**Background**

Event agencies and shops ask us for a promotional robot: a wheeled, human-like figure with a screen that drives up to visitors, talks, gestures, takes payment and hands out cards. Each one is built to order for a single customer, about five a year. We are a two-person workshop for exhibition machines. We cannot pay for steel moulds, and two people must be able to build and move the robot. It is a mid-priced product, so cost counts, but looks and safety come first.

**Goals**

- See, hear and speak to visitors. Turn the head at least 50° each way, nod at least 15° each way, and gesture with both arms. The fingers can be posed by hand.
- Hold 0.1 kg in each hand.
- Drive at 0.6 m/s or more, and stop by itself for people and for steps down.
- Run eight hours on one charge.

**Constraints**

- Height 1,300 to 1,600 mm. Footprint at most 850 mm wide and 800 mm deep with the arms hanging. Mass at most 60 kg.
- On level floor it must neither break nor fall when a visitor pushes with 100 N at a wrist, at an upper corner of the screen or at the side of the head.
- Event floors: ramps of 1:12 and ramped cable covers 25 mm high. Mostly indoors, with light rain between van and hall.
- It carries a 19.5-inch touch monitor, 480 x 330 mm, with VESA 100 holes.
- It takes four panel devices (width x height x depth, mm): payment terminal 76 x 60 x 40, barcode scanner 46 x 26 x 35, receipt printer 78 x 66 x 60, card dispenser 84 x 44 x 130.
- A latching emergency stop cuts all drives, and only a separate action restores them.
- One person can push the robot when it is dead.
- Battery and electronics can be reached without taking the figure apart.

## Design

**What a visitor's push asks of a light, tall figure**

1. The head's side is about 1,320 mm up, so 100 N there is a moment of 132 Nm. I estimate the mass at 50 kg and the heavier count at 54 kg (530 N). At 54 kg the support edge must lie 250 mm from the centre of mass. This load sets the base. At 50 kg the same base would bear only 93 N, so 8 mm steel plates under the column's feet bring the robot to about 57 kg (559 N): two of them, 3.4 kg, at 54 kg, and four at 50 kg.

2. Wheel layout. Two wheels in the middle with one caster in front and one behind turn neatly. With a 570 mm track and casters 280 mm out, though, the edge of that diamond is only 200 mm from its centre: 559 × 0.20 / 1.32 = 85 N. It falls. I put the 200 mm wheels 155 mm before the middle and two 75 mm casters behind, 468 mm apart. The edge is then about 250 mm away.

3. Forward is now the weak way. The centre of mass lies an estimated 114 mm behind the axle, so a pull on the screen's top lifts the casters at 559 × 0.114 / 1.225 = 52 N. Two rollers under the nose, 3 mm off the floor, catch it up to 63 N. Fixed rollers would lift the wheels on a cable cover, so each roller sits on links held down by a damped 180 N gas spring.

4. Drives. On a 1:12 ramp 57 kg asks 46 N, or 2.3 Nm a wheel. The gearmotors give 7 Nm rated and, at 400°/s, 0.70 m/s. Each brake holds 6 Nm: 120 N in all, or 2.1 m/s². The robot pitches forward at about 3 m/s², so the drivers' current limit is set to 2.1 as well.

5. Each axle runs in two 6202 bearings in one through-bored block, inboard of the wheel, so the tyre can stand as far out as the skin allows. If one wheel takes all 559 N at 44 mm from the outer bearing, the 15 mm journal sees 74 MPa. Even doubled for the notch at its shoulder, that is well under the 250 MPa or so that C45 bears in reversed bending.

**A spine that carries everything, and a skin that carries little**

6. A welded frame of 25 x 25 x 1.5 steel tube carries a 2 mm deck and a 40 x 40 x 3 aluminium column. The alternative is a load-bearing shell, but then every push would pass through plastic seams. A 100 N push at the head puts about 105 Nm on the column at its upper foot bolt, or some 26 MPa beside the holes.

7. The screen hangs on a steel post that passes through the chest to the column, so the 2.5 mm torso wall takes none of its load.

8. A flared skirt hides the wide base under a narrow waist. Skirt and band are 3 mm ABS, formed on simple tools. Hand-laid laminate needs too much finishing for two people, and moulded shells need steel tools. The skirt's back is a separate piece, so battery, electronics and drives can be reached.

**Arms that give way before they break**

9. A fore-and-aft push of 100 N at the wrist, 457 mm below the shoulder, is 46 Nm. Behind a 3:1 gear that is still 15 Nm, against a small servo's stall torque of 2.4 Nm. Each shoulder and elbow servo therefore drives through a dry slip clutch. At the shoulder, 720 N × 2 faces × 0.3 × 6.9 mm = 3 Nm on the pinion, or 9 Nm at the arm before the gears' losses. At the elbow, 970 N gives 4 Nm.

10. After a slip, two screw heads on the shoulder gear meet two pairs on the housing at 30°. At 46 Nm each pair takes about 1,050 N. The clutch is in the pinion and not in the gear, because the gear carries these stops.

11. Shoulder drive. An arm of 0.9 kg with its load would ask about 2.8 Nm even held straight out. A servo is rated at 1.2 Nm, so a 3:1 spur pair raises it to about 3.2 Nm after losses. The elbow is driven directly and rated at 1.6 Nm. Friction takes 0.6 Nm, and an estimated 1.0 Nm is needed, so there is no margin for continuous lifting.

12. A sideways tug at the wrist puts about 1.25 kN on each 6903 shoulder bearing, 37 mm apart, of 2.55 kN. The head's push puts 1 kN on each 6805 neck bearing, of 2.95 kN. The neck servo turns the hub through a floating coupling and carries neither weight nor side load.

13. Wrists and fingers are posed by hand and held by friction. Motors there would add weight at the far end of the arm for no stated need.

**Power, stopping and leads**

14. Eight hours at 70 W is 560 Wh. The 25.6 V, 30 Ah pack holds 768 Wh.

15. Two stop buttons, freewheel pull and charging plug all open one contactor, and only the reset button closes it. One stop button is at the rear. The other sits on the skirt's front rib, 660 mm up, for a visitor who stands before the screen. The key-locked pull lifts both brakes by Bowden cables.

16. Radars, a depth camera and eight drop sensors guard the way. At 0.7 m/s, 40 ms and braking at 2.1 m/s² take 145 mm. Two of the drop sensors look at the floor 160 mm before each tyre.

17. Leads climb both sides of the column through split grommets. Elbow leads pass through 12 mm bores in the shoulder shafts, and arms and head unplug at hubs in the torso.

**Making five a year**

- Frame: tube sawn and drilled in jigs, welded, powder coated. Bolts that cross a tube get sleeves, so the tube is not crushed.
- Sheet parts in S235 and 5052 aluminium: laser-cut and bent, with clinch nuts or tapped holes. The neck yoke is S355.
- Axles and clutch hubs in C45, shoulder shafts in 42CrMo4, housings and wheel hubs in 6061: turned. The shoulder gear is hobbed in 7075.
- Band, skirt and back: formed ABS, trimmed, with round openings cut by hole saw in a jig. This asks for draft, rounded edges and wide screw holes.
- Face, skull, torso, arms and hands: PA12 printed from powder and painted. No tool is needed. Fits are reamed, and hollow parts need holes for the powder.
- Bought: gearmotors, wheels, casters, gas springs, servos, pinions, battery, converters, computer, monitor, sensors and panel devices.

**Assembly and service**

1. Weld and coat the frame. Bolt on deck, caster seat and nose rollers.
2. Weigh all parts in their crates, and choose the number of ballast plates and the length of the foot bolts from that. Fit column and waist plate, with the ballast on the column's foot bolts, then wheel drives, battery and electronics tray.
3. Fit the front stop button to the skirt, glue lap strips and band to it, lower it over the column and screw it down. Fit sensors and panel devices, then the back with switches and hatch.
4. Set the clutches on the bench. Fit neck and shoulder beam, then arms, head, chest, the right forearm, screen and torso back.
5. For service the skirt's back comes off. With the screen and both torso shells off and a circlip removed, an arm draws out with its shaft and gear.

**Check against the brief**

- Height: met, 1,442 mm.
- Footprint: met, 750 mm wide and about 705 mm deep over the freewheel knob (725 mm with it pulled). That leaves 100 mm of width and 75 mm of depth for the pressure-sensitive edge below.
- Mass: not shown yet; 57 kg with the ballast is an estimate. The 3 kg left must hold the pressure-sensitive edge, the rollers' lock and any handles. To be weighed, and ballast plates left out if it passes 60 kg. Two people can roll it, but a lift is over 28 kg each, so handles or a van ramp must be added.
- 100 N at the head's side and backward on the screen: close, and not proven. Without ballast it would bear only 93 to 95 N at 50 kg, and have no margin at 54 kg. The steel plates low on the frame, under the centre of mass, bring it to 57 kg: 559 × 0.25 / 1.32 = 106 N. Backward on the screen, with the casters turned forward, it is 559 × 0.237 / 1.225 = 108 N. Those 6 and 8 N hang on an estimated centre of mass, so it is to be weighed wheel by wheel and tested. If it falls short, wheels, casters and band must go further out. The screen's mount is still to be calculated.
- 100 N forward on the screen: missed. It starts to tip at about 52 N and ends with its nose on the floor, leaning about 11°. There it bears an estimated 108 N, but the robot arrives swinging, and gas springs damped enough to set it down slowly would lift the wheels on cable covers. Still to be worked out is a lock that holds the rollers, with or without power, as soon as the casters lift: a pull lifts them, while a ramp or cover under the rollers presses them down. That would hold it at a lean of about 1°, with the rollers 0.26 m before the centre of mass: 559 × 0.26 / 1.225 = 119 N. To be tested, on covers too.
- 100 N at the wrist: the bearings hold by calculation, but the side load on the shoulder's stop screws, the inserts in the printed arm and the elbow's end stops are not calculated, and must be before release. A forward pull there lifts the casters from about 94 N with the arm hanging, and earlier with the forearm raised, and sets the robot on its nose rollers. With the forearm level the wrist is about 0.88 m up: the casters lift at 559 × 0.114 / 0.88 = 72 N, and the rollers, which give from 63 N on the screen's top, give at 63 × 1.225 / 0.88 = 88 N. So 100 N forward is missed there too, as long as the rollers have no lock. To be tested.
- Speed: met on the level, 0.70 m/s; on ramps it is held to 0.5 m/s, under the 0.6 m/s asked, so the buyer must say whether that will do. Ramp: met on torque.
- Cable covers: 32 mm of clearance is enough for 25 mm. The casters' climb is to be tested, and so is the wheels' grip while the rollers carry part of the weight.
- Eight hours: the pack allows a mean of 768 / 8 = 96 W. The 70 W are an estimate, so the draw is to be measured.
- Head: met, ±60° and ±20°. Seeing, hearing and speaking: cameras, microphone and speakers are fitted; to be tested in a noisy hall.
- Gestures: met, but the screen stands before the arms, so the controller limits shoulder and elbow together. Fingers: met, posed by hand.
- Hand load: holding is within the servos' ratings, 2.8 of 3.2 Nm at the shoulder and under 1.0 of 1.6 Nm at the elbow, where friction helps. Lifting takes all 1.6 Nm there, with no margin; if the forearm weighs more than estimated, it needs a stronger servo. The friction of wrists and fingers is to be tested.
- Stopping for people and steps: 145 mm of 160 mm by calculation, on an estimated mass. To be tested; if it takes more, the speed comes down to 0.6 m/s, which takes 110 mm.
- Monitor and panel devices: met, on VESA 100 holes and in openings 1 mm over size.
- Emergency stop: met, with one button at the rear and one on the skirt's front; with the rear one alone, a visitor before the screen would have to reach round the robot. A stop on touch is missed, because there is no bumper. A pressure-sensitive edge round the band, clear of its radars, rangers, drop sensors and freewheel pull, must join the stop circuit. Still to be worked out are its profile, the travel that it gets within the 75 mm of depth left, and the speed near people that suits this travel. Access: met for the electronics, which stand right behind the skirt's back. The battery lies in front of the column, with its farthest screws about 300 mm inside the opening, so changing it is to be tried. Pushing it when dead: both brakes lift by hand; the force it takes is to be tested.
- Rain: gaskets, foam and a hood guard the skirt, but the torso has open speaker slots, which still need a membrane, and the monitor needs a cover between van and hall. To be tested.
- Cost: not costed; due before release.

Trade-offs I accept:

- A slim finger bears under 60 N sideways at its tip; a broken segment is replaced by driving out its pins.
- After a clutch slips, the attendant must zero that arm again.
- The torso's right seam may step by up to 1 mm, because it takes up the shells' uneven shrinkage.

The model that follows still lacks the pressure-sensitive edge, the rollers' lock, lifting handles and the speakers' membranes. I won't release it for use among visitors until the first two are settled and the calculations and tests above are done.

design.py (build123d, millimetres) builds the pieces and their assembly, and ends with product, the parts list, where each made piece names the folder of its shop programs. Its other words: bodies: what moves as one, the first standing still; joins: how the copies of a body hold; joints: a tree, each at 0 in the pose drawn; holds_by: the pair that keeps a setting, or hand, or load; stops: copies that meet at the end of a range; loops: pins that close a linkage; couples: gears, screws, belts and cables; rolls: how it runs on the floor; cables: drawn only; order: each copy with the way it comes from, and how far; show: about six seconds of the product at work; along: threaded on before the wire is fixed; yearly: how many are made in a year; spec: the ratings, loads, sizes and flows of such a product; drives: what moves each axis; tools: tool points with their payload. Part 1 of 5:

FILE: design.py
"""Promo robot: a mannequin torso with a screen, on a two-wheeled base under a flared skirt. It faces -y; its left arm is at +x."""

import math
from bisect import bisect
from functools import cache
from itertools import accumulate

from build123d import *


SHELL = 3
BAND_Z, LEDGE_Z, WAIST_Z = 35, 188, 798
BAND = (750, 690, 250)  # width, depth and corner radius at the lower edge
BAND_DRAFT, BAND_EDGE, BAND_LIP, LIP_ROOT = 4, 8, 25, 3
BOND, SKIRT_LIFT = 0.15, 1.5  # the skirt is glued on the band's lip, clear of its corner
SKIRT_FOOT, SKIRT_TOP = (704, 639, 228), (284, 219, 95)
FLANK_TAPER = 6  # band and skirt narrow toward the rear
SKIRT_EDGE = 12
BACK_SEAM, BACK_GAP = 100, 1  # the skirt's back comes off for battery, electronics and wheel drives
BACK_SCREW_IN, BACK_SCREW_Z, LIP_SCREW_Z, LIP_SCREW_PITCH = 13, (290, 520, 740), 201, 160
LAP_Y, LAP_T, LAP_JOINT_Z, LAP_TOP_W = (-20, 24), 7, 590, 376  # strips behind the whole seam: one up each flank, and one over the top
SEAM_SEAL_Y, FOAM_T, FOAM_SEAT = (-5, 6), 3, 2  # foam tape in their rebate shuts the seam against rain; its thickness, free and squeezed
RIB_W, RIB_H, RIB_EDGE, RIB_FLANK = 64, 5, 7, 60
RIB_END_Z, RIB_RAMP = WAIST_Z - 14, 15  # it runs out into the waist's rounded edge
FACETS = ((570, 401, 391), (385, 268, 236))  # heights of the upper crease, the deepest line and the ledge
FACET_DEPTH = 11
NOTCH_X, NOTCH_W, NOTCH_DEPTH, NOTCH_FLANK = 76, 50, 2.5, 25  # a recess in the upper ledge, each side of the rib
RIB_SCREW_Z, BATTEN_T, FRONT_STOP_Z = (390, 575), 4, 660
BAND_SCREW_Z, HOLDER_SCREW_Z, CORNER_ANGLE = 148, 55, 20
WAIST_OPENING, WAIST_SCREWS = (170, 120, 24), (204, 70)
SERVICE_Z, SERVICE_PANEL = 440, (150, 304, 6)
SERVICE_SCREWS = (72, 278)
SERVICE_SEAL, SERVICE_SEAL_IN = 6, 3  # foam tape in a groove round the panel's back: its width, and from the edge
DEVICES = {  # width, height, depth, place on the panel, hole in the skirt
    "Payment terminal": (76, 60, 40, 88, 102), "Barcode scanner": (46, 26, 35, 34, 64), "Receipt printer": (78, 66, 60, -24, 108), "Card dispenser": (84, 44, 130, -90, 102)}
BEZEL_T, BEZEL_EAR = 3, 6
HATCH_Z, HATCH = 400, (196, 144, 300)  # widths below and above, height
HATCH_SCREWS = ((-85, -139), (85, -139), (-60, 139), (60, 139))
FAN, FAN_T, FAN_HOLES, FAN_Y = 80, 25, 71.5, 62  # 80 mm fan
HOOD, HOOD_H, HOOD_MOUTH, HOOD_T = 88, 32, 60, 3  # over the fan's slots and open only downward, against rain
GASKET_T, GASKET_SEAT = 1, 0.8  # under hatch and switch panel, free and squeezed
HATCH_HOLES = ((FAN_Y, 114), (-72, 114))  # for the fan and for a hand: place, diameter
SWITCH_Z, SWITCH_PANEL, SWITCH_SCREWS = 646, (128, 96, 208), ((54, -95), (49, -30), (43, 40), (39, 95))  # widths below and above, height
STOP_Y, RESET_Y, ISOLATOR_Y, RESET_X = 62, 4, -56, 22  # 44 x 58 or more apart; IEC 60947-5-1 asks for 30 x 50
SWITCHES = {"Stop button": (0, STOP_Y), "Reset button": (RESET_X, RESET_Y), "Isolator": (0, ISOLATOR_Y), "Charging socket": (-RESET_X, RESET_Y)}
SWITCH_HOLES = ((RESET_Y, 89), (STOP_Y, 60), (ISOLATOR_Y, 76))  # in the skirt, for what stands behind the panel: place, diameter
SWITCH_WINDOW = (88, 68, 176)  # in the panel's gasket
SWITCH_D = 22  # IEC 60947-5-1 mounting hole, 22.3
SWITCH_L, SOCKET_WELL = 40, (16, 6)  # behind the panel; the charging socket's mouth
CONTACT_BLOCK, ISOLATOR_BODY, SWITCH_BODY_Z, BARREL_FLAT, STOP_PLATE = (30, 40, 35), (50, 50, 50), -15, 8.5, (60, 1)  # clipped on each barrel behind its nut, and keyed by a flat; the stop's yellow plate
RANGER_D, RANGER_Z, RANGER_REAR_X, RANGER_TURN = 16, 90, 95, 115
HOLDER_W, HOLDER_T, HOLDER_SHELF, DROP_REACH, DROP_TILT, DROP_SCREWS = 18, 11, 6, 31, 45, 37  # each drop sensor looks outward under the band's edge
DROP_TURNS = {"drop sensor": CORNER_ANGLE, "wheel drop sensor": 35, "flank drop sensor": 110, "rear drop sensor": 180 - CORNER_ANGLE}  # round the corners: two before each wheel, one each side of each caster
RADAR, RADAR_Z, RADAR_X, RADAR_TURN = (18, 30, 10), 100, 80, 60  # they look through the band, ahead and at its front corners
RELEASE_L, RELEASE_TRAVEL, RELEASE_STEM = 50, 20, (8, 12, 4)  # the freewheel pull, which a key unlocks; its stem, and the diameter and length of its collar

# ---- Chassis
# It stands on two wheels, as far forward and out as the band allows, and two casters behind; the centre of its 57 kg is 360 high.
#   It bears 100 N sideways at the ear and 100 N backward on the screen's top. It pitches forward at 3 m/s2; brakes and drivers are held to 2.1.
#   A forward pull of 50 N on the screen's top sets it, after one degree, on two sprung rollers; from 63 N they give, damped, and with its nose on the floor it bears 100 N.
#   The rollers ride over a 30 mm cable cover with 90 N left on the wheels.
WHEEL_D, WHEEL_W, TRACK, AXLE_Y = 200, 50, 570, -155
AXLE_Z = WHEEL_D / 2
TUBE, TUBE_WALL, TUBE_R = 25, 1.5, 2.5
FRAME_Z = 140  # underside
TUBE_Z, DECK_Z, DECK_T = FRAME_Z + TUBE / 2, FRAME_Z + TUBE, 2
DECK_TOP = DECK_Z + DECK_T
DECK, TAB_W, TAB_DROP, WHEEL_NOTCH = (700, 640, 225), 18, 10, (6, 170, 8)  # the notch: room beside the tyre, length, corner radius
CROSS_PITCH, SPINE_X, RAIL_X, RAIL_HOLES = 295, 65, 222, 56
CROSS_Y = ((AXLE_Y - CROSS_PITCH) / 2, (AXLE_Y + CROSS_PITCH) / 2)
CROSS_L, RAIL_L = 2 * RAIL_X + TUBE, CROSS_PITCH - TUBE
NOSE_X, NOSE_L, NOSE_BOLT_Y, TAIL_L, TAIL_BOLTS = 110, 75, -298, 220, 60
NOSE_Y, TAIL_Y = CROSS_Y[0] - TUBE / 2, CROSS_Y[1] + TUBE / 2
CASTER_X, CASTER_Y, CASTER_D, CASTER_H, CASTER_TRAIL, CASTER_PLATE, CASTER_HOLES = 234, 221, 75, 100, 25, (60, 60, 3), (48, 48)
SEAT, SEAT_T, SEAT_STEP_X = (536, 84, 10), 8, 100  # it steps down at 45 degrees, from the frame to the casters
BALLAST, BALLAST_T, BALLAST_Y, BALLAST_PLATES = (146, 186, 8), 8, -41, 2  # on the column's foot bolts, under the centre of mass; a robot of 50 kg gets four, on M8x80
ROLLER_D, ROLLER_LIFT = 50, 3  # anti-tip rollers under the nose, just clear of the floor
LINK_PIVOT, LINK_L, LINK_EYE, LINK_W, LINK_T, LINK_PLAY = (-228, 48), 84, 38, 20, 3, 0.5  # each roller leads on two links: y and z of their pivot, and from there to the roller and to the strut
STRUT_TOP, STRUT_D, STRUT_L, STRUT_ROD, STRUT_PISTON, STRUT_STROKE, STRUT_EYE = (-265, 127), 15, 64, 6, (12, 4), 13, 18  # a gas spring holds the links down, on its own stop
ROLLER_CHEEK_T, ROLLER_CHEEK = 3, ((-242, 34), (-211, 34), (-244, 160), (-290, 160), (-279, 113), (-242, 72))  # y, z
BLOCK_W, BLOCK_H, BLOCK_T, BLOCK_TAPER, BLOCK_THREAD_DEPTH = 90, 65, 50, 15, 24  # one bore, straight through, seats both 6202 of an axle, 15 x 35 x 11
BEARING_FLOAT, RETAINER_PITCH, RETAINER_THREAD_DEPTH = 0.2, 51, 16  # the axle spaces the bearings; two washers on each face keep them in, with this play
AXLE_D, JOURNAL_D, AXLE_TAIL_D, AXLE_TAIL, AXLE_THREAD_DEPTH = 20, 15, 14, 109, 20
KEY, KEY_Z, KEYWAY_DEPTH = (5, 5, 28), 4, 3  # DIN 6885 A
HUB_D, HUB_FLANGE, HUB_BOLTS, HUB_ENDS, WEB_T = 38, 74, 58, (-15, 25), 10
SPACER, END_WASHER = (20, 2), (6.6, 22, 2)  # tube and its wall; DIN 440
COUPLING_D, COUPLING_L, COUPLING_X, COUPLING_SCREW = 30, 35, 157, 6
GEARBOX, GEARBOX_T, GEARBOX_X, GEARBOX_HOLES, MOTOR_SHAFT_D, MOTOR_SHAFT_L = 70, 60, 146, 54, 12, 27
MOTOR_D, MOTOR_L, BRAKE_L, FLAT, BRAKE_LEVER = 58, 105, 48, 1, (16, 20, 24)
BRACKET_T, BRACKET_W, BRACKET_REACH, BRACKET_BOLTS = 3, 80, 44, (26, 50)
GEARBOX_PILOT, MOTOR_SET = 30, 1  # the motor is set in line with its axle by so much each way
LEAD_HOLE, LEAD_HOLES = 28, {"motor": (100, -35), "front": (180, -265), "side": (270, 130), "rear": (95, 298)}
COLUMN, COLUMN_WALL, COLUMN_TOP = 40, 3, 1130
FOOT_T, FOOT_W, FOOT_H, FOOT_BOLT_Z = 4, 90, 125, (35, 105)
BATTERY, BATTERY_Y, TRAY_T, STRAP_W, STRAP_PITCH, STRAP_FOOT = (250, 160, 130), -140, 1.5, 25, 130, 16
BATTERY_POLES, TRAY_H, LINER_T, LINER_GAP = 190, 22, 4.5, 3  # tray and straps squeeze their foam by a third
RACK, RACK_Y, RACK_T, MOUNT, MOUNT_PITCH = (420, 176), 170, 3, 15, (380, 150)
RACK_TOP = DECK_TOP + MOUNT + RACK_T
MODULES = {  # length, width, height, sockets in a row, rows; places on the rack as x, y, turn
    "Motor driver": ((60, 50, 26, 3, 1), ((135, -55, 0), (-135, -55, 0))),
    "Fuse block": ((80, 45, 32, 7, 2), ((-38, -55, 0),)),
    "Contactor": ((50, 45, 46, 4, 2), ((54, -55, 0),)),
    "Computer converter": ((70, 62, 30, 3, 1), ((-114, 28, 270),)),
    "Servo converter": ((70, 62, 30, 2, 1), ((114, 28, 90),)),
    "Logic converter": ((46, 36, 20, 3, 1), ((-178, 15, 270),)),
    "Amplifier": ((46, 36, 20, 2, 2), ((178, 15, 90),)),
}
EAR, EAR_T = 6, 2  # a module's screws stand this far beyond its case
BOARD, BOARD_CORNER, BOARD_T, BOARD_Y, BOARD_HOLES, BOARD_LIFT = (140, 100), 3, 1.6, 32, (130, 90), 8
BOARD_PLUGS = {  # x, y, turn
    **{f"{side} {name}": (hand * x, y, turn) for side, hand, turn in (("left", 1, 90), ("right", -1, 270)) for name, x, y in (
        ("motor", 63, -25), ("driver", 63, -6), ("drop sensor", 63, 10), ("rear drop sensor", 63, 26), ("wheel drop sensor", 53, 10), ("flank drop sensor", 53, 26))},
    **{name: (x, 33, 180) for name, x in (("right corner radar", -34), ("right radar", -17), ("freewheel", 0), ("left radar", 17), ("left corner radar", 34))},
    **{name: (x, 43, 180) for name, x in (("right ranger", -34), ("right rear ranger", -17), ("inertial unit", 0), ("left rear ranger", 17), ("left ranger", 34), ("5 V", -50))},
    "servo bus": (30, -41, 0), "24 V": (-48, -41, 0), "USB": (-26, 8, 0),
}
COMPUTER, COMPUTER_Z, INERTIAL, INERTIAL_Z = (128, 128, 46, 10, 1), 470, (24, 24, 10, 1, 1), 340
SERVO_HUB, USB_HUB, HUBS_Z = (56, 36, 16, 4, 2), (46, 36, 16, 2, 2), 1005  # on the column in the torso, where arms and head unplug
WAIST_PLATE, WAIST_T, WAIST_HOLE, TRUNK_HOLE, TRUNK_X = (254, 184, 84), 12, 44, 36, 56
TRUNK_CIRCLE, TRUNK_WAY = 18, 5
WAIST_UNDER = WAIST_Z - SHELL - WAIST_T
ANGLE, ANGLE_T, ANGLE_W, ANGLE_BOLT_Z, ANGLE_SCREWS = 50, 3, 40, (-22, -40), (34, 22)

# ---- Torso and screen; rows are z, x from and to, y from and to, fullness, y of the widest line
WALL = 2.5
ARM_Y = -10  # the plane of the shoulders, the neck and the torso's seam
TORSO = [(WAIST_Z + 1, -128, 128, -96, 90, 2.8, ARM_Y), (830, -130, 130, -97, 90, 2.8, ARM_Y), (900, -130, 130, -99, 88, 2.8, ARM_Y),
         (980, -132, 132, -112, 92, 2.9, ARM_Y), (1040, -134, 134, -117, 92, 3, ARM_Y), (1095, -134, 134, -102, 84, 3.2, ARM_Y), (1177, -134, 134, -79, 61, 3.4, ARM_Y)]
TORSO_EDGE, TORSO_SCREW_Z, TORSO_BOSS, BOSS_FLOOR = 24, (920, 985), 18, 5
TORSO_PIN_Z, TORSO_PIN = (840, 1020), (5, 7)
TORSO_SOCKET, TORSO_SOCKET_WIDE = 5.4, 7  # on the left a close socket locates the back shell and an upright slot clocks it; the slot's length and two wide sockets on the right take up uneven shrinkage
SPEAKER_D, SPEAKER_AT, SPEAKER_SCREWS = 46, (66, -84, 965), 58
CHEST_LEAD = (78, 152, 24)  # x and height on the screen's back, diameter
SCREEN, SCREEN_AT, SCREEN_TILT = (480, 330), (0, -218, 902), 12
SCREEN_EDGE, SCREEN_T = 24, 48
DISPLAY, DISPLAY_Z, SOUND_BAR, SCREEN_FEET = (432, 243), 60, 34, 400
KEYPAD_Z, KEYPAD_L, KEYPAD_T, KEYPAD_PITCH = 50, 54, 3, 12  # a strip of buttons on the screen's edge
VESA, VESA_Z, VESA_PLATE, VESA_T = 100, 155, 122, 3  # VESA MIS-D 100
DEPTH_CAMERA, DEPTH_SCREWS, DEPTH_DOWN = (90, 25, 25), 45, 45  # behind the screen's lower edge; it looks so far below level
TONGUE_W, TONGUE_L, TONGUE_SEAT, DEPTH_LEAD = 60, 105, 32, (-60, 909, 15)  # its tongue on the VESA plate; x, height and diameter of its lead's hole
POST, POST_WALL, CAP, CAP_T, CAP_BOLTS = 40, 2, 52, 6, 20

# ---- Standard servo, 25-tooth spline; z = 0 on top of its lugs
SERVO_W, SERVO_ENDS, SERVO_DEPTH, SERVO_TOP, LUG_T, LUG_L = 20, (-10, 30), 29, 9, 2.5, 7
SERVO_HOLES = [(x, y) for y in (-14, 34) for x in (-5, 5)]
SPLINE_TEETH, SPLINE_PLAY, SPLINE_MOUTH = 25, 0.02, 6.4
SPLINE_D, SPLINE_TOP, HORN_D, HORN_TOP, HORN_T, HORN_CIRCLE = 5.9, 14, 20, 16, 3, 14
FORK, FORK_PLAY, CHEEK = 26, 0.5, 3  # half the width inside the forks of elbow and neck
IDLER_D, IDLER_PLAY, IDLER_HEAD, IDLER_SPIGOT = 10, 0.06, (20, 1.5), 1.5
FRICTION_WASHER, THRUST_WASHER = (16, 28, FORK_PLAY), (10.1, 20, 0.5)  # a wave washer presses each idler's cheek on a friction lining: about 0.6 Nm, so that forearms and head stay put without power; the thrust shim is picked to suit
WAVE_WASHER, WAVE_FREE = (10.5, 20, 0.7), 1.1  # a plain ring of its fitted height, at which it gives 100 N
HORN_BUSH, LEAD_WAY = (22, 3), 12  # the plain bearing on an elbow horn's rim; the way for a servo's lead, whose plug needs 10.6

# ---- Shoulders
SHOULDER_Z, BEAM_T, BEAM_BEND_R, BEAM_X, BEAM_Z, BEAM_FRONT, BEAM_BOLT_Z = 1135, 5, 7.5, 100, (-59, 26), -46, (1092, 1118)
GEAR_MODULE, GEAR_TEETH, PINION_TEETH, BACKLASH = 1, 60, 20, 0.1
GEAR_RATIO, GEAR_CENTRES = GEAR_TEETH / PINION_TEETH, GEAR_MODULE * (GEAR_TEETH + PINION_TEETH) / 2
GEAR_X, GEAR_T, GEAR_BORE, GEAR_SCREWS, PINION_T = 111, 6, 20, 28, 6.5
HOUSING_D, HOUSING_L, HOUSING_PILOT, HOUSING_BORE, HOUSING_SCREWS, HOUSING_THREAD_DEPTH, PILOT_L = 52, 44, 36, 27, 44, 12, 2  # seats for two 6903, 17 x 30 x 7: 100 N at the wrist puts 1.3 kN on each, of 2.55
SHAFT_D, SHAFT_BORE, SHAFT_FLANGE, SHAFT_FLANGE_T, SPIGOT = 17, LEAD_WAY, 38, 4, (17, 3)
SHAFT_SHOULDER_X = BEAM_X + PILOT_L
SHIM, CLIP_GROOVE, CLIP_PLAY = (17.1, 21, 0.5), 16.2, 0.1
SHOULDER_STOP = 30  # each way: two screw heads on the gear meet those of the housing, and take a push once the clutch has slipped
ROOT_X, ROOT_D, ROOT_WALL = 137, 44, 3
ROOT_FACE_X = GEAR_X + GEAR_T + SHAFT_FLANGE_T

# ---- Slip clutch on the spline of each shoulder and elbow servo; z as for the servo
# A disc spring grips the pinion or the horn between two dry linings. Its nut is set on the bench, and held by thread lock: it slips at 3 Nm on a shoulder's pinion, and at 4 Nm in an elbow.
CLUTCH_Z, CLUTCH_D, CLUTCH_FLANGE_T = 9.8, 17, 1.2  # flange, linings and plate stay inside the pinion's roots, so that the shoulder gear slides past them
CLUTCH_BORE, CLUTCH_PLAY, CLUTCH_LEAD, CLUTCH_SQUARE = 10, 0.06, 0.4, 8.2
CLUTCH_THREAD, CLUTCH_PITCH, CLUTCH_THREAD_L = 8, 0.75, 6
LINING, PRESSURE_T, PRESSURE_PLAY = (CLUTCH_BORE + 0.2, CLUTCH_D, 0.5), 2, 0.2
DISC_SPRING, DISC_FREE = (8.2, 16, 0.9), 1.25  # DIN 2093 A 16
GRIPPED, DISC_FITTED = {"Shoulder": PINION_T, "Elbow": 2.5}, {"Shoulder": 1.07, "Elbow": 1}  # the thickness between the linings; the spring's height as set
CLUTCH_SEAT = CLUTCH_Z + CLUTCH_FLANGE_T + LINING[2]
HORN_HEX, HORN_CORNERS, HORN_HEX_L, HORN_WELL = 22, 24.4, 4, 18  # an elbow's horn drives the forearm by a hexagon, and the clutch lies in its well
HORN_GRIP, HORN_SOCKET_R, HORN_RECESS = 0.06, 1.6, 27  # the hexagon is a light press fit in the forearm's cheek, whose socket is milled to suit the bar

# ---- Arms and hands
UPPER_ARM, FOREARM, WRIST, ELBOW_X, ELBOW_SPLAY, ELBOW_CANT = 240, 227, 40, 190, 7, 11
ELBOW_R, ELBOW_COVER_Z, COVER_SCREW_SPOTS = 33, 56, ((-14, 47), (14, 47), (0, -24))
UPPER_ARM_ROWS = [(-UPPER_ARM - ELBOW_R, 157, 223, -33, 33, 2.1), (-210, 155, 221, -33, 33, 2.1), (-165, 150, 218, -35, 35, 2.1), (-110, 142, 212, -38, 38, 2.2),
                  (-60, 132, 207, -41, 41, 2.3), (-20, 120, 203, -43, 43, 2.4), (42, 112, 200, -43, 43, 2.4)]
FOREARM_ROWS = [(-FOREARM, -18, 18, -18, 18, 2), (-190, -23, 23, -22, 22, 2), (-145, -30, 30, -28, 28, 2.1), (-95, -34, 34, -31, 31, 2.2), (-45, -35, 35, -32, 32, 2.4), (30, -35, 35, -31, 31, 2.6)]
WRIST_R, PEG_D, PEG_L, PEG_GROOVE_Z, PEG_GROOVE_R = 17.5, 20, 22, 12, 7  # peg
PALM_ROWS = [(-86, -34, 34, -8, 8, 3.2), (-72, -35, 35, -11, 10, 3), (-52, -33, 30, -13, 13, 2.6), (-30, -24, 22, -14, 14, 2.3), (-12, -17, 17, -14, 14, 2.1)]
PALM_WALL, PALM_ROOM, PALM_DRAINS = 3, (-78, -52, -26), ((10.5, -4), (10.5, 4))
KNUCKLE_Z, KNUCKLE_PITCH, KNUCKLE_R, MIDDLE_R, END_R, TIP_R = -88, 17, 8.2, 7.2, 6.3, 5.4
FIRST_SEGMENTS = {"index": (36, 6), "middle": (40, 0), "ring": (36, -6), "little": (27, -13)}  # length, spread toward the thumb
MIDDLE_L, END_L = 24, 22
THUMB_AT, THUMB_SPREAD, THUMB_ROLL, THUMB_ROOT, THUMB_ROOT_R = (-44, 4, -63), 22, -25, (-11, 2, -31), 11
FINGER_JOINTS, WRIST_JOINT = {KNUCKLE_R: (7.5, 5, 3), MIDDLE_R: (6.4, 4.2, 3), END_R: (5.4, 4, 3)}, (12, 7, 4)  # in each ball: the tongue's width and radius, the pin's hole
TONGUE_ROOT = 1  # the fillet at each side of a tongue
JOINT_PLAY, PIN_GRIP, STOP_PLAY = 0.25, 0.09, 0.05  # coiled pins spring out against their holes, stay in the wider fork and rub in the tongue
# The controller keeps each arm 10 off the screen and clear of the skirt; a joint's range below is all that the joint itself can do
# Without power the elbows' friction holds the forearms, and a shoulder sinks only until its arm hangs or its hand lies on the skirt
#   shoulder   -25      -20      -15     -5      5       15      25
#   elbow      80..103  70..103  65..95  50..85  30..70  10..50  0..20
SHOULDER_RANGE, ELBOW_RANGE, WRIST_TURN_RANGE, WRIST_BEND_RANGE, FINGER_RANGE = (-25, 25), (0, 110), (-30, 150), (-35, 35), (0, 80)
POSE = {
    "left": {"shoulder": 15, "elbow": 10, "turn": 68, "bend": 21, "index": (2, 3, 3), "middle": (2, 3, 3), "ring": (2, 3, 4), "little": (2, 4, 4), "thumb": (23, 25)},
    "right": {"shoulder": -21, "elbow": 103, "turn": 4, "bend": -14, "index": (4, 14, 14), "middle": (5, 16, 14), "ring": (3, 9, 10), "little": (3, 4, 5), "thumb": (6, 10)},
}

# ---- Neck
SHELF_Z, SHELF_T, SHELF_W, SHELF_FRONT, NECK_LEAD = 1165, 3, 92, -42, (-31, 12, 4)  # the leads' hole: x, diameter, and the slot by which they are laid in
NECK_HOUSING_D, NECK_HOUSING_T, NECK_HOUSING_BORE, NECK_PILLARS, NECK_PILLAR_L = 56, 20, 32, 47, 22  # seats for two 6805, 25 x 37 x 7: 100 N at the ear puts 1 kN on each, of 2.95
NECK_HUB_D, NECK_HUB_FLANGE, NECK_HUB_BORE, NECK_HUB_THREAD_DEPTH, NECK_DISC_T = 25, (28.5, 3), 6.5, 10, 2
CROSS_D, CROSS_T, CROSS_SLOT, CROSS_FLOAT = 27, 3, 5.6, 0.8  # an Oldham coupling: the servo turns the hub through it, and may stand so far off its axis, and 1 off along it
NECK_BEARING_TOP = SHELF_Z + NECK_PILLAR_L + NECK_HOUSING_T
YOKE_Z, YOKE_W, NOD_Z = NECK_BEARING_TOP + NECK_HUB_FLANGE[1], 24, 1243
COLLAR_R, COLLAR_FLARE, COLLAR_TOP, COLLAR_SCREW_R, COLLAR_LUG_T = 42, 49, 1230, 34, 4
NECK_STOP, YOKE_FINGER, COLLAR_STOP_R = 65, (12, 37), 33  # each way: a finger of the yoke (width, reach) meets a lug in the collar
NECK_TURN, NECK_TURN_RANGE, NOD_RANGE = 7, (-60, 60), (-20, 20)

# ---- Head, from the nod axis
SEAM_Y, CHIN_Z, TEMPLE_Z, CROWN_Z = -14, -20, 130, 196
FACE_ROWS = [(CHIN_Z, 9, -76, -64), (-17, 21, -85, -61), (-6, 36, -92, -52), (12, 50, -95, -38), (38, 63, -99, -22), (68, 70, -100, SEAM_Y), (102, 75, -103, SEAM_Y), (TEMPLE_Z, 77, -101, SEAM_Y)]  # z, half width, front, rim
FACE_FULLNESS, FACE_WALL = 2.35, 3
NOSE_ROWS = [(38, 0, 15), (43, 5, 16), (49, 18, 16), (55, 20, 15), (71, 13, 12), (96, 4, 9), (110, 0, 9)]  # z, height, half width
SOCKET = (30, 24, 74, 98, 112, 11)  # middle, half width, lower end, deepest line, brow, depth
LIPS = ((30, 7, 27, 5.5), (18, 7, 22, 6), (-10, 9, 22, 2.5))  # upper lip, lower lip and chin: z, half height, half width, height
FACE_LINES = ([(-56, 145), (-57, 130), (-58, 115), (-61, 96)], [(56, 145), (57, 130), (58, 115), (61, 96)], [(-53, 114), (-28, 116), (0, 116), (28, 116), (53, 114)], [(-22, -3), (0, 0), (22, -3)],
              [(26, 153), (28, 167), (38, 177)], [(-26, 153), (-28, 167), (-38, 177)], [(61, 52), (50, 22), (35, 2)], [(-61, 52), (-50, 22), (-35, 2)])
SKULL_ROWS = [(-28, -76, 76, -90, 72, 2.3, SEAM_Y), (10, -72, 72, -90, 74, 2.3, SEAM_Y), (40, -70, 70, -90, 80, 2.3, SEAM_Y), (80, -75, 75, -90, 89, 2.3, SEAM_Y), (116, -79, 79, -90, 94, 2.3, SEAM_Y), (CROWN_Z + 3, -79, 79, -90, 94, 2.3, SEAM_Y)]
CAMERA_Z, CAMERA_RING, LENS_D = 130, 18, 14
CAMERA_Y, CAMERA_BOARD, CAMERA_HOLES = -74, 38, 34
EAR_AT, EAR_D, EAR_H = (79, 10, 77), 54, 21
EAR_SCREWS, MICROPHONE_D = 32, 10
HEAD_SCREWS, SKULL_SCREWS = [(x, z) for x in (-27, 27) for z in (53, 73)], [(s * x, z) for s in (-1, 1) for x, z in ((57, 60), (43, 161))]
CRADLE_T, CRADLE_ENDS, NOD_LEAD_X = 4, (-21, 45), -17

CLEAR = {3: 3.4, 4: 4.5, 5: 5.5, 6: 6.6, 8: 9}  # ISO 273, medium
SLEEVE, SLEEVE_WALL, SLEEVE_PLAY = {6: 10, 8: 12}, 1.5, 0.2  # they keep a bolt from crushing its tube
PILOT = {2.2: 1.7, 2.9: 2.3, 3.5: 2.7}
CLINCH = {4: (5.4, 7.9, 2), 5: (6.4, 8.7, 2), 6: (8.7, 11, 4)}  # shank, body, height
RIVET_NUT = (7, 10, 1)  # M5: shank, flange, its height
PRESS, BEARING_FIT, GLUE_GAP, SOCKET_DEPTH = 0.02, 0.01, 0.2, 2


# ======================================================================== modelling helpers
ON, UNDER = (Align.CENTER, Align.CENTER, Align.MIN), (Align.CENTER, Align.CENTER, Align.MAX)
CUT, KEEP, FLIP, HERE = Mode.SUBTRACT, Mode.INTERSECT, Rot(180, 0, 0), Location()
UP, DOWN, FRONT, BACK, LEFT, RIGHT = (0, 0, 1), (0, 0, -1), (0, -1, 0), (0, 1, 0), (1, 0, 0), (-1, 0, 0)


def sin(degrees):
    return math.sin(math.radians(degrees))


def cos(degrees):
    return math.cos(math.radians(degrees))


def tan(degrees):
    return math.tan(math.radians(degrees))


def facing(at, out, x_dir=None):
    """A place whose z points along out."""
    return Plane(at, x_dir=x_dir or (BACK if abs(Vector(out).X) > 0.9 else LEFT), z_dir=out).location


def mirrored(place):
    """The same place on the robot's other side."""
    p = Plane(place)
    return Plane((-p.origin.X, p.origin.Y, p.origin.Z), x_dir=(p.x_dir.X, -p.x_dir.Y, -p.x_dir.Z), z_dir=(-p.z_dir.X, p.z_dir.Y, p.z_dir.Z)).location


def both(*places):
    return [*places, *map(mirrored, places)]


def grid(across, along, z=0):
    """The four corners of a rectangle; its two ends if one side is 0."""
    return [Pos(x, y, z) for x in sorted({-across / 2, across / 2}) for y in sorted({-along / 2, along / 2})]


def circle(d, z=0, count=4, first=45):
    return [Pos(d / 2 * cos(first + 360 * k / count), d / 2 * sin(first + 360 * k / count), z) for k in range(count)]


def within(frame, places):
    return [frame * p for p in places]


def sunk(places, depth):
    return [p * Pos(0, 0, -depth) for p in places]


def behind(places, depth):
    """Where the nut of each screw stands."""
    return [p * FLIP for p in sunk(places, depth)]


def holes(d, depth, places, above=0.0):
    """Holes down from each place, begun that far above it."""
    with Locations(*sunk(places, -above)):
        Cylinder(d / 2, depth + above, align=UNDER, mode=CUT)


def posts(d, height, places, mode=Mode.ADD):
    with Locations(*places):
        Cylinder(d / 2, height, align=ON, mode=mode)


def block(x, y, z, mode=Mode.ADD, at=HERE):
    """A box from and to in x, y and z."""
    with Locations(at * Pos(sum(x) / 2, sum(y) / 2, sum(z) / 2)):
        Box(x[1] - x[0], y[1] - y[0], z[1] - z[0], mode=mode)


def about(size):
    return -size / 2, size / 2


def panel(width, height, radius, at=HERE):
    with BuildSketch(Plane(at)) as sketch:
        RectangleRounded(width, height, radius)
    return sketch.sketch


def outline(plane, points, radius=0.0, grow=0.0):
    with BuildSketch(plane) as sketch:
        Polygon(*points, align=None)
        if radius:
            fillet(sketch.vertices(), radius)
        if grow:
            offset(amount=grow, kind=Kind.ARC)
    return sketch.sketch


def trapezium(below, above, height, radius, at=HERE):
    return outline(Plane(at), [(-below / 2, -height / 2), (below / 2, -height / 2), (above / 2, height / 2), (-above / 2, height / 2)], radius)


def sockets(places):
    """Keyed sockets for plugs."""
    for place in places:
        extrude(trapezium(9, 7, 8, 1, place), amount=-SOCKET_DEPTH, mode=CUT)


def folded(plane, points, t, radius=None):
    """The section of a sheet along its middle line, bent at an inside radius of one thickness unless another is given."""
    with BuildSketch(plane) as sketch:
        with BuildLine():
            FilletPolyline(*points, radius=(radius or t) + t / 2)
        trace(line_width=t)
    return sketch.sketch


def turned(profile, mode=Mode.ADD):
    """Revolves (diameter, z) corners about z."""
    revolve(outline(Plane.XZ, [(d / 2, z) for d, z in profile]), Axis.Z, mode=mode)


def stepped(steps, lead=0.5, inside=False):
    """The corners of steps (diameter, z from, z to), each free edge with a lead-in chamfer."""
    corners, way = [], 1 if inside else -1
    for k, (d, start, end) in enumerate(steps):
        free = [not 0 <= j < len(steps) or way * (steps[j][0] - d) > 2.5 * lead for j in (k - 1, k + 1)]
        corners += [(d + 2 * way * lead, start), (d, start + lead)] if free[0] else [(d, start)]
        corners += [(d, end - lead), (d + 2 * way * lead, end)] if free[1] else [(d, end)]
    return corners


def bush(outside, inside=(), lead=0.5):
    """A turned profile from its outer and inner steps."""
    bore = stepped(inside, lead, True) if inside else [(0, outside[0][1]), (0, outside[-1][2])]
    return stepped(outside, lead) + bore[::-1]


def toothed(teeth, z=0):
    """An involute spur wheel, 20 degrees, with a tooth on x."""
    pitch = GEAR_MODULE * teeth / 2
    base, tip, root = pitch * cos(20), pitch + GEAR_MODULE, pitch - 1.25 * GEAR_MODULE
    involute = lambda r: math.tan(a := math.acos(min(base / r, 1))) - a
    half = lambda r: (math.pi * GEAR_MODULE - BACKLASH) / (4 * pitch) + involute(pitch) - involute(r)
    with BuildSketch(Plane.XY.offset(z)) as sketch:
        with BuildLine():
            for k in range(teeth):
                at = lambda r, side, k=k: (r * math.cos(a := 2 * math.pi * k / teeth + side * half(r)), r * math.sin(a))
                for side in (-1, 1):
                    ThreePointArc(at(max(base, root), side), at(pitch, side), at(tip, side))
                    if base > root:
                        Line(at(root, side), at(base, side))
                Line(at(tip, -1), at(tip, 1))
                Line(at(root, 1), at(root, -1, k + 1))
        make_face()
    return sketch.sketch


def eased(rows, steps, s):
    """The row at s along a curve that passes through all rows, steps apart, and never overshoots them."""
    rates = [[(v - u) / h for u, v in zip(a, b)] for a, b, h in zip(rows, rows[1:], steps)]
    slopes = [rates[0], *([2 * p * q / (p + q) if p * q > 0 else 0 for p, q in zip(a, b)] for a, b in zip(rates, rates[1:])), rates[-1]]
    k = 0
    while k < len(steps) - 1 and s > steps[k]:
        s, k = s - steps[k], k + 1
    t, h = s / steps[k], steps[k]
    return [(1 + 2 * t) * (1 - t) ** 2 * a + t * (1 - t) ** 2 * h * p + t * t * (3 - 2 * t) * b + t * t * (t - 1) * h * q for a, b, p, q in zip(rows[k], rows[k + 1], slopes[k], slopes[k + 1])]


def row_at(rows, z):
    return eased(rows, [b[0] - a[0] for a, b in zip(rows, rows[1:])], z - rows[0][0])


def evenly(rows, count, sizes):
    """Rows at even steps along the outline; the first sizes after z count for its length."""
    steps = [math.hypot(b[0] - a[0], max(abs(v - u) for u, v in zip(a[1:1 + sizes], b[1:1 + sizes]))) for a, b in zip(rows, rows[1:])]
    return [eased(rows, steps, k * sum(steps) / (count - 1)) for k in range(count)]


def section(z, x0, x1, y0, y1, n, mid, side):
    """The outline at one height: n = 2 is an ellipse, 3 is full. side keeps the half behind (1) or before (-1) mid."""
    x, half, edges = (x0 + x1) / 2, (x1 - x0) / 2, []
    for deep in (y1 - mid, y0 - mid):
        turns = [k * math.pi / 200 for k in range(201)]
        fine = [Vector(x + half * math.copysign(abs(math.cos(t)) ** (2 / n), math.cos(t)), mid + deep * (math.sin(t) ** (2 / n) if 0 < k < 200 else 0), z) for k, t in enumerate(turns)]
        run = [0, *accumulate((b - a).length for a, b in zip(fine, fine[1:]))]
        spots = [(bisect(run, s := run[-1] * k / 12) - 1, s) for k in range(1, 12)]
        points = [fine[0], *(fine[i] + (fine[i + 1] - fine[i]) * ((s - run[i]) / (run[i + 1] - run[i])) for i, s in spots), fine[-1]]
        ways = [Vector(0, way * deep, 0).normalized() * (run[-1] / 12) for way in (1, -1)]
        edges.append(Edge.make_spline(points, ways, parameters=list(range(13)), scale=False))
    return Wire([edges[side < 0], Edge.make_line((x0, mid, z), (x1, mid, z))] if side else edges)


def closed(row, depth, how):
    """Rows that close an end over depth, as a "dome" or "flat" with an edge of that radius."""
    z, x0, x1, y0, y1, n, mid = row
    x, out = (x0 + x1) / 2, []
    for f in (0.12, 0.2, 0.3, 0.4, 0.5, 0.6, 0.7, 0.8, 0.87, 0.93, 0.97, 0.99, 1):
        part, edge = (f, 0) if how == "dome" else (1, abs(depth) * (1 - f))
        out.append((z + depth * (1 - math.sqrt(1 - f * f)), x + (x0 - x) * part + edge, x + (x1 - x) * part - edge, mid + (y0 - mid) * part + edge, mid + (y1 - mid) * part - edge, n, mid))
    return out


def body(rows, wall=0.0, start=None, end=None, side=0, count=26):
    """A smooth solid along z through rows; start and end close it as (depth, how). With wall: the room inside, which runs past open ends and the seam."""
    rows = [(*r[:6], r[6] if len(r) > 6 else (r[3] + r[4]) / 2) for r in rows]
    near = [(rows[max(k - 1, 0)], rows[min(k + 1, len(rows) - 1)]) for k in range(len(rows))]
    rows = [(r[0], *(r[i] + wall * math.hypot(1, (b[i] - a[i]) / (b[0] - a[0])) * (1 if i % 2 else -1) for i in range(1, 5)), *r[5:]) for r, (a, b) in zip(rows, near)]
    for way, how in ((1, start), (-1, end)):
        first, *rest = rows[::way]
        first = (first[0] + way * (wall if how else -bool(wall)), *first[1:])
        rows = ((closed(first, way * (how[0] - wall), how[1]) if how else [first]) + rest)[::way]
    return Solid.make_loft([section(*r[:6], r[6] - side * bool(wall), side) for r in evenly(rows, count, 4)])


def other_hand(piece):
    with BuildPart() as part:
        mirror(piece, about=Plane.YZ)
    return part.part


# ======================================================================== standard parts
HEADS = {"ISO4762": {3: (5.5, 3, 2.5), 4: (7, 4, 3), 5: (8.5, 5, 4), 6: (10, 6, 5), 8: (13, 8, 6)},
         "ISO7380": {3: (5.7, 1.65, 2), 4: (7.6, 2.2, 2.5), 5: (9.5, 2.75, 3), 6: (10.5, 3.3, 4), 8: (14, 4.4, 5)},
         "TAPPING": {2.2: (4.2, 1.8, 1.5), 2.9: (5.5, 2.4, 2), 3.5: (6.6, 2.9, 2.5)}}  # diameter, height, recess
NUTS = {"ISO10511": {4: (7, 3.2, 5), 6: (10, 5.2, 7), 8: (13, 6.8, 9.2)}, "ISO4035": {8: (13, 4, 4)}}  # across flats, hexagon, whole height
BEARINGS = {"6202": (15, 35, 11), "6903": (17, 30, 7), "6805": (25, 37, 7)}
CIRCLIP = (20.8, 1, 4.1)  # DIN 471 17 x 1: outside, thickness, height of its lugs


def hexagon(flats, z=0):
    with BuildSketch(Plane.XY.offset(z)) as sketch:
        RegularPolygon(flats / 2, 6, major_radius=False)
    return sketch.sketch


@cache
def standard(name):
    kind, size = name.split()
    d, length = (*map(float, size.lstrip("M").split("x")), 0)[:2]
    with BuildPart() as part:
        if kind in HEADS:
            head, high, key = HEADS[kind][d]
            tip = [(0.2 * d, -length), (d, 0.8 * d - length)] if kind == "TAPPING" else [(0.77 * d, -length), (d, 0.12 * d - length)]
            crown = {"ISO4762": [(head, 0.9 * high), (0.9 * head, high)], "ISO7380": [(head, 0.15 * high), (0.8 * head, 0.62 * high), (0.42 * head, high)], "TAPPING": [(head, 0.55 * high), (0.65 * head, high)]}[kind]
            turned([(0, -length), *tip, (d, 0), (head, 0), *crown, (0, high)])
            extrude(hexagon(key, high), amount=-0.55 * high, mode=CUT)
        elif kind in NUTS:
            flats, high, whole = NUTS[kind][d]
            extrude(hexagon(flats), amount=high)
            posts(0.92 * flats, whole, [HERE])
            holes(d, whole, [Pos(0, 0, whole)])
        elif kind == "ISO4026":
            turned([(0, -length), (0.77 * d, -length), (d, 0.12 * d - length), (d, 0), (0, 0)])
            extrude(hexagon(d / 2), amount=-0.45 * d, mode=CUT)
        elif kind == "RIVETNUT":  # without the bulge that it gets behind the wall
            shank, flange, high = RIVET_NUT
            turned([(d, -length), (shank, -length), (shank, 0), (flange, 0), (flange, high), (d, high)])
        elif kind == "ISO8751":
            turned([(0.75 * d, 0), (0.85 * d, 0), (d + PIN_GRIP, 0.15 * d), (d + PIN_GRIP, length - 0.15 * d), (0.85 * d, length), (0.75 * d, length)])
        elif kind == "CLINCH":
            shank, outside, high = CLINCH[d]
            turned([(d, -0.9), (shank, -0.9), (shank, 0), (outside, 0), (outside, high), (d, high)])
        elif kind in ("INSERT", "STANDOFF"):
            outside, z = (d + 1, -length) if kind == "INSERT" else (d + 1.2, length)
            turned([(d, 0), (outside, 0), (outside, z), (d, z)])
    return part.part


def make_circlip():
    outside, t, lug = CIRCLIP
    eyes = [Rot(0, 0, turn) * Pos(0, (CLIP_GROOVE + lug) / 2 + 0.2) for turn in about(34)]
    with BuildPart() as part:
        posts(outside, t, [HERE])
        posts(lug, t, eyes)
        posts(CLIP_GROOVE, t, [HERE], CUT)
        posts(1.7, t, eyes, CUT)
        block(about(1.5), (0, outside), (0, t), CUT)
    return part.part


def make_ring(bore, outside, t):
    """A washer, shim or plain bush."""
    with BuildPart() as part:
        turned([(bore, 0), (outside, 0), (outside, t), (bore, t)])
    return part.part


@cache
def make_bearing_ring(number, inner):
    bore, outside, width = BEARINGS[number]
    race = bore + 0.32 * (outside - bore)
    with BuildPart() as part:
        turned(bush([(race if inner else outside, 0, width)], [(bore if inner else race + 0.5, 0, width)], 0.3))
    return part.part


# ======================================================================== band and skirt
SKIRT_RUN = (SKIRT_FOOT[1] - SKIRT_TOP[1]) / 2 / (WAIST_Z - LEDGE_Z)
SKIRT_LEAN = math.degrees(math.atan(SKIRT_RUN))


def corner_centres(width, depth, radius):
    """x of the front and of the rear corners' centres, and their y."""
    x, y = width / 2 - radius, depth / 2 - radius
    return x, x - 2 * y * tan(FLANK_TAPER), y

def plan(size, z, less=0.0):
    """The outline of band, skirt or deck, drawn in by less."""
    front, rear, y = corner_centres(*size)
    return outline(Plane.XY.offset(z), [(-front, -y), (front, -y), (rear, y), (-rear, y)], grow=size[2] - less)


def on_skirt(z, turn):
    """A place on the skirt, with z outward and y up the slope; turn 0 is the front, 90 the left, 180 the rear, and the corner lies between these two."""
    ends = []
    for size, height in ((SKIRT_FOOT, LEDGE_Z), (SKIRT_TOP, WAIST_Z)):
        front, rear, y = corner_centres(*size)
        middle = {0: Vector(0, -y), 90: Vector((front + rear) / 2, 0), 180: Vector(0, y)}.get(turn, Vector(rear, y))
        ends.append(middle + (out := Vector(FRONT).rotate(Axis.Z, turn + FLANK_TAPER * (turn == 90))) * size[2] + Vector(0, 0, height))
    slope, level = ends[1] - ends[0], Vector(UP).cross(out)
    return facing(ends[0] + slope * ((z - LEDGE_Z) / slope.Z), level.cross(slope), level)


def skirt_size(z):
    return [a + (b - a) * (z - LEDGE_Z) / (WAIST_Z - LEDGE_Z) for a, b in zip(SKIRT_FOOT, SKIRT_TOP)]


def behind_seam(z):
    size = skirt_size(z)
    return on_skirt(z, 90 + math.degrees(math.asin((BACK_SEAM + BACK_SCREW_IN - corner_centres(*size)[2]) / size[2])))


def on_band(x, y, z, turn):
    """A place on the band, looked at from (x, y) on the line of its corners' centres."""
    return Pos(x, y, z) * Rot(0, 0, turn) * Pos(0, (z - BAND_Z) * tan(BAND_DRAFT) - BAND[2], 0) * Rot(90 - BAND_DRAFT, 0, 0)


CORNER_X, REAR_X, CORNER_Y = corner_centres(*BAND)
TAB_SPOTS = [(0, -CORNER_Y, 0), (0, CORNER_Y, 180), *[(s * x, y, s * turn) for s in (1, -1) for x, y, turn in (
    (CORNER_X, -CORNER_Y, CORNER_ANGLE), ((CORNER_X + REAR_X) / 2, 0, 90 + FLANK_TAPER), (REAR_X, CORNER_Y, 180 - CORNER_ANGLE))]]
TAB_GAPS = [TAB_W ** 2 / (8 * (BAND[2] - 12)) if x and y else 0 for x, y, _ in TAB_SPOTS]  # a flat tab in a round corner bears on its edges
BAND_SCREWS = [on_band(x, y, BAND_SCREW_Z, turn) for x, y, turn in TAB_SPOTS]
TAB_FACES = [p * Pos(0, 0, -SHELL - gap) for p, gap in zip(BAND_SCREWS, TAB_GAPS)]
on_corner = lambda z, turn: on_band(CORNER_X, -CORNER_Y, z, turn) if turn < 90 else on_band(REAR_X, CORNER_Y, z, turn)
inside_corner = lambda place, width: place * Pos(0, 0, -SHELL - width ** 2 / (8 * (BAND[2] - 6)))
HOLDER_SPOTS = both(*[on_corner(HOLDER_SCREW_Z, turn) for turn in DROP_TURNS.values()])
GLUED_HOLDERS = (1, 5)  # before the wheels, where the band has no screw
HOLDER_SCREWS = [p for k, p in enumerate(HOLDER_SPOTS) if k not in GLUED_HOLDERS]
RADARS = both(on_band(RADAR_X, -CORNER_Y, RADAR_Z, 0) * Pos(0, 0, -SHELL), inside_corner(on_corner(RADAR_Z, RADAR_TURN), RADAR[0]))
BAND_RANGERS = both(on_corner(RANGER_Z, RANGER_TURN), on_band(RANGER_REAR_X, CORNER_Y, RANGER_Z, 180))
RELEASE_AT = on_band(0, CORNER_Y, AXLE_Z, 180)
LAP_SCREWS, LIP_SCREWS = [behind_seam(z) for z in BACK_SCREW_Z], within(on_skirt(LIP_SCREW_Z, 180), grid(LIP_SCREW_PITCH, 0))
SERVICE, HATCH_AT, SWITCH_AT = on_skirt(SERVICE_Z, 90), on_skirt(HATCH_Z, 180), on_skirt(SWITCH_Z, 180)
SWITCH_PANEL_HOLES = [Pos(way * x, y) for x, y in SWITCH_SCREWS for way in (-1, 1)]
PANEL_HOLES = {"Service": within(SERVICE, grid(*SERVICE_SCREWS)), "Hatch": within(HATCH_AT, [Pos(x, y) for x, y in HATCH_SCREWS]), "Switch": within(SWITCH_AT, SWITCH_PANEL_HOLES)}
RIB_SCREWS = [on_skirt(z, 0) * Pos(0, 0, RIB_H * cos(SKIRT_LEAN)) for z in RIB_SCREW_Z]
RIB_SCREW_PITCH = (RIB_SCREW_Z[1] - RIB_SCREW_Z[0]) / cos(SKIRT_LEAN)
FRONT_STOP_AT = on_skirt(FRONT_STOP_Z, 0) * Pos(0, 0, RIB_H * cos(SKIRT_LEAN))


def skirt_cone(low, high, inset):
    """Four flats and four corners, ruled from one height to another."""
    ends = [plan(skirt_size(z), z, inset / cos(SKIRT_LEAN)).face() for z in (low, high)]
    sides = [Face(Wire.make_polygon([a @ 0, a @ 1, b @ 1, b @ 0])) if a.geom_type == GeomType.LINE else Face.make_surface_from_curves(a, b) for a, b in zip(*(end.edges() for end in ends))]
    return Solid(Shell(ends + sides))


@cache
def skirt_core(inset, foot_z):
    """Without rib and facets."""
    with BuildPart() as part:
        add(skirt_cone(foot_z, WAIST_Z - inset, inset))
        fillet(part.faces().sort_by(Axis.Z)[-1].edges(), SKIRT_EDGE - inset)
    return part.part


@cache
def skirt_body(inset, foot_z):
    front = lambda z: on_skirt(z, 0).position.Y
    top = WAIST_Z - inset
    with BuildPart() as rib:
        half, flare, face = RIB_W / 2 - inset * tan(RIB_FLANK / 2), 30 / tan(RIB_FLANK), inset / cos(SKIRT_LEAN) - RIB_H
        y = front(foot_z) + face
        extrude(outline(Plane.XY.offset(foot_z), [(-half, y), (half, y), (half + flare, y + 30), (-half - flare, y + 30)], RIB_EDGE - inset), amount=(top - foot_z) / cos(SKIRT_LEAN), dir=(0, sin(SKIRT_LEAN), cos(SKIRT_LEAN)))
        split(bisect_by=Plane(on_skirt(RIB_END_Z, 0) * Pos(0, 0, -inset / cos(RIB_RAMP)) * Rot(-RIB_RAMP, 0, 0)), keep=Keep.BOTTOM)
        split(bisect_by=Plane.XY.offset(RIB_END_Z + 4), keep=Keep.BOTTOM)
    with BuildPart() as notches:
        high, low, lip = (Vector(0, front(z) + depth, z) for z, depth in zip(FACETS[0], (0, FACET_DEPTH, 0)))
        off_facet, off_ledge = (Vector(LEFT).cross(slope).normalized() for slope in (high - low, low - lip))
        for floor in within(facing(low, off_ledge), grid(2 * NOTCH_X, 0, -NOTCH_DEPTH - inset)):
            half = NOTCH_W / 2 + inset * tan(NOTCH_FLANK / 2)
            flare, rise = half + 2 * NOTCH_DEPTH / tan(NOTCH_FLANK), 2 * NOTCH_DEPTH
            extrude(outline(Plane(floor * Rot(90, 0, 0)), [(-half, 0), (half, 0), (flare, rise), (-flare, rise)]), amount=4 * FACET_DEPTH, both=True)
        split(bisect_by=Plane(low - off_facet * inset, z_dir=off_facet))
    with BuildPart() as part:
        add(skirt_core(inset, foot_z))
        for crease, deepest, ledge in FACETS:
            corners = [(front(crease), crease), (front(deepest) + FACET_DEPTH, deepest), (front(ledge), ledge)]
            beyond = [(2 * a[0] - b[0], 2 * a[1] - b[1]) for a, b in ((corners[2], corners[1]), (corners[0], corners[1]))]
            extrude(outline(Plane.YZ, [corners[1], beyond[0], (beyond[0][0], beyond[1][1]), beyond[1]], grow=inset), amount=BAND[0] / 2, both=True, mode=CUT)
        add(notches.part, mode=CUT)
        add(rib.part)
    return part.part


SERVICE_HOLES = [(SERVICE * Pos(0, y), d) for *_, y, d in DEVICES.values()]  # hole saws
BACK_HOLES = [(at * Pos(0, y), d) for at, openings in ((SWITCH_AT, SWITCH_HOLES), (HATCH_AT, HATCH_HOLES)) for y, d in openings]  # hole saws


def skirt_shell(seam):
    """The formed shell on one side of the seam."""
    add(skirt_body(0, LEDGE_Z))
    add(skirt_body(SHELL, LEDGE_Z - 1), mode=CUT)
    split(bisect_by=Plane.XY.offset(LEDGE_Z + SKIRT_LIFT))
    split(bisect_by=seam)


def make_skirt():
    with BuildPart() as part:
        skirt_shell(Plane((0, BACK_SEAM, 0), z_dir=FRONT))
        extrude(panel(*WAIST_OPENING, Pos(0, 0, WAIST_Z)), amount=-2 * SHELL, mode=CUT)
        for at, d in SERVICE_HOLES:
            holes(d, 3 * SHELL, [at], 1)
        holes(CLINCH[4][0], 2 * SHELL, PANEL_HOLES["Service"], 1)
        holes(CLEAR[4], 2 * SHELL, RIB_SCREWS + grid(*WAIST_SCREWS, WAIST_Z), 1)
        holes(SWITCH_D + 0.3, 2 * SHELL, [FRONT_STOP_AT], 1)
    return part.part


def make_skirt_back():
    with BuildPart() as part:
        skirt_shell(Plane((0, BACK_SEAM + BACK_GAP, 0), z_dir=BACK))
        for at, d in BACK_HOLES:
            holes(d, 3 * SHELL, [at], 1)
        holes(CLINCH[4][0], 2 * SHELL, PANEL_HOLES["Hatch"] + PANEL_HOLES["Switch"], 1)
        holes(CLEAR[5], 2 * SHELL, both(*LAP_SCREWS) + LIP_SCREWS, 1)  # wide on their M4, for the scatter of forming
    return part.part


LAP_FOOT_Z = LEDGE_Z + BAND_LIP + 0.5


def along_seam(insets, y):
    """A strip behind the seam, from the band's lip over the top."""
    with BuildPart() as part:
        add(skirt_core(insets[0], LAP_FOOT_Z))
        add(skirt_core(insets[1], LAP_FOOT_Z - 1), mode=CUT)
        block(about(BAND[0]), [BACK_SEAM + v for v in y], (0, WAIST_Z), KEEP)
    return part.part


@cache
def seam_lap():
    """It is glued behind the skirt's edge, and the back is screwed to it."""
    with BuildPart() as part:
        add(along_seam((SHELL + BOND, SHELL + BOND + LAP_T), LAP_Y))
        add(along_seam((0, SHELL + FOAM_SEAT), SEAM_SEAL_Y), mode=CUT)
        holes(5, 2 * LAP_T, both(*LAP_SCREWS))
    return part.part


def make_lap_strip():
    """The left one."""
    with BuildPart() as part:
        add(seam_lap())
        block((0, BAND[0]), about(BAND[1]), (0, LAP_JOINT_Z - 0.2), KEEP)
    return part.part


def make_top_lap_strip():
    width, depth, radius = WAIST_PLATE
    with BuildPart() as part:
        add(seam_lap())
        block(about(LAP_TOP_W), about(BAND[1]), (LAP_JOINT_Z, WAIST_Z), KEEP)
        extrude(panel(width + 2, depth + 2, radius + 1, Pos(0, 0, WAIST_UNDER - 1)), amount=2 * WAIST_T, mode=CUT)
        extrude(trapezium(*SWITCH_PANEL, 8, SWITCH_AT), amount=-3 * LAP_T, mode=CUT)
    return part.part


def make_seam_seal():
    return along_seam((SHELL + FOAM_SEAT - FOAM_T, SHELL + FOAM_SEAT), SEAM_SEAL_Y)


def band_body(inset, foot_z, lip_z):
    with BuildPart() as part:
        loft([plan(BAND, z, (z - BAND_Z) * tan(BAND_DRAFT) + inset / cos(BAND_DRAFT)) for z in (foot_z, LEDGE_Z - inset)], ruled=True)
        fillet(part.faces().sort_by(Axis.Z)[-1].edges(), BAND_EDGE - inset)
        add(skirt_cone(LEDGE_Z - inset - 1, lip_z, SHELL + BOND + inset))  # the lip that the skirt is bonded to
        fillet(part.faces().filter_by(Plane.XY).sort_by(Axis.Z)[1].inner_wires()[0].edges(), LIP_ROOT + inset)
    return part.part


def make_band():
    with BuildPart() as part:
        add(band_body(0, BAND_Z, LEDGE_Z + BAND_LIP))
        add(band_body(SHELL, BAND_Z - 1, LEDGE_Z + BAND_LIP + 1), mode=CUT)
        holes(CLEAR[5], 2 * SHELL, BAND_SCREWS, 1)
        holes(CLEAR[4], 2 * SHELL, HOLDER_SCREWS, 1)
        holes(RANGER_D + GLUE_GAP, 2 * SHELL, BAND_RANGERS, 1)
        holes(SWITCH_D + 0.3, 2 * SHELL, [RELEASE_AT], 1)
        holes(CLINCH[4][0], 3 * SHELL, LIP_SCREWS)
    return part.part


def make_rib_batten():
    with BuildPart() as part:
        extrude(panel(24, RIB_SCREW_PITCH + 60, 6), amount=BATTEN_T)
        holes(4, BATTEN_T, grid(0, RIB_SCREW_PITCH, BATTEN_T))
    return part.part


def device_screws(name):
    width, _, _, y, _ = DEVICES[name]
    return within(Pos(0, y, SERVICE_PANEL[2]), grid(width + 2 * BEZEL_EAR, 0))


def device_sockets(name):
    return behind(grid(20, 0), DEVICES[name][2])


def make_service_seal():
    width, height = (size - 2 * SERVICE_SEAL_IN for size in SERVICE_PANEL[:2])
    with BuildPart() as part:
        extrude(panel(width, height, 11), amount=3 * SERVICE_PANEL[2], both=True)
        extrude(panel(width - 2 * SERVICE_SEAL, height - 2 * SERVICE_SEAL, 11 - SERVICE_SEAL), amount=3 * SERVICE_PANEL[2], both=True, mode=CUT)
        add(skirt_core(-FOAM_SEAT, LEDGE_Z).moved(SERVICE.inverse()), mode=KEEP)
        add(skirt_core(FOAM_T - FOAM_SEAT, LEDGE_Z).moved(SERVICE.inverse()), mode=CUT)
    return part.part


def make_service_panel():
    width, height, t = SERVICE_PANEL
    with BuildPart() as part:
        extrude(panel(width, height, 14, Pos(0, 0, t)), amount=-3 * t)
        chamfer(part.faces().sort_by(Axis.Z)[-1].edges(), 2)
        add(skirt_body(0, LEDGE_Z).moved(SERVICE.inverse()), mode=CUT)
        add(make_service_seal(), mode=CUT)
        for name, (w, h, _, y, _) in DEVICES.items():
            extrude(panel(w + 5, h + 5, 4, Pos(0, y, 1)), amount=-2 * t - 1)  # a collar guides each device
            extrude(panel(w + 1, h + 1, 2, Pos(0, y, t)), amount=-3 * t, mode=CUT)
            holes(PILOT[2.9], 3 * t, device_screws(name))
        holes(CLEAR[4], 3 * t, grid(*SERVICE_SCREWS, t))
    return part.part


def make_device(name):
    width, height, depth, *_ = DEVICES[name]
    with BuildPart() as part:
        extrude(panel(width + 4 * BEZEL_EAR, height + 6, 4), amount=BEZEL_T)
        extrude(panel(width, height, 2), amount=-depth)
        holes(CLEAR[3], BEZEL_T, grid(width + 2 * BEZEL_EAR, 0, BEZEL_T))
        sockets(device_sockets(name))
        if name == "Payment terminal":
            block(about(54), (-4, 24), (BEZEL_T - 1, BEZEL_T), CUT)
        if name == "Receipt printer":  # 58 mm paper
            block(about(60), (20, 23), (-10, BEZEL_T), CUT)
            block(about(24), (-28, -20), (BEZEL_T - 2, BEZEL_T), CUT)
        elif name == "Barcode scanner":
            block(about(36), about(16), (BEZEL_T - 2, BEZEL_T), CUT)
        else:  # ISO 7810 ID-1 card
            block(about(55), (-17, -15), (-30, BEZEL_T), CUT)
    return part.part


FAN_SCREWS = within(Pos(0, FAN_Y, SHELL), grid(FAN_HOLES, FAN_HOLES))
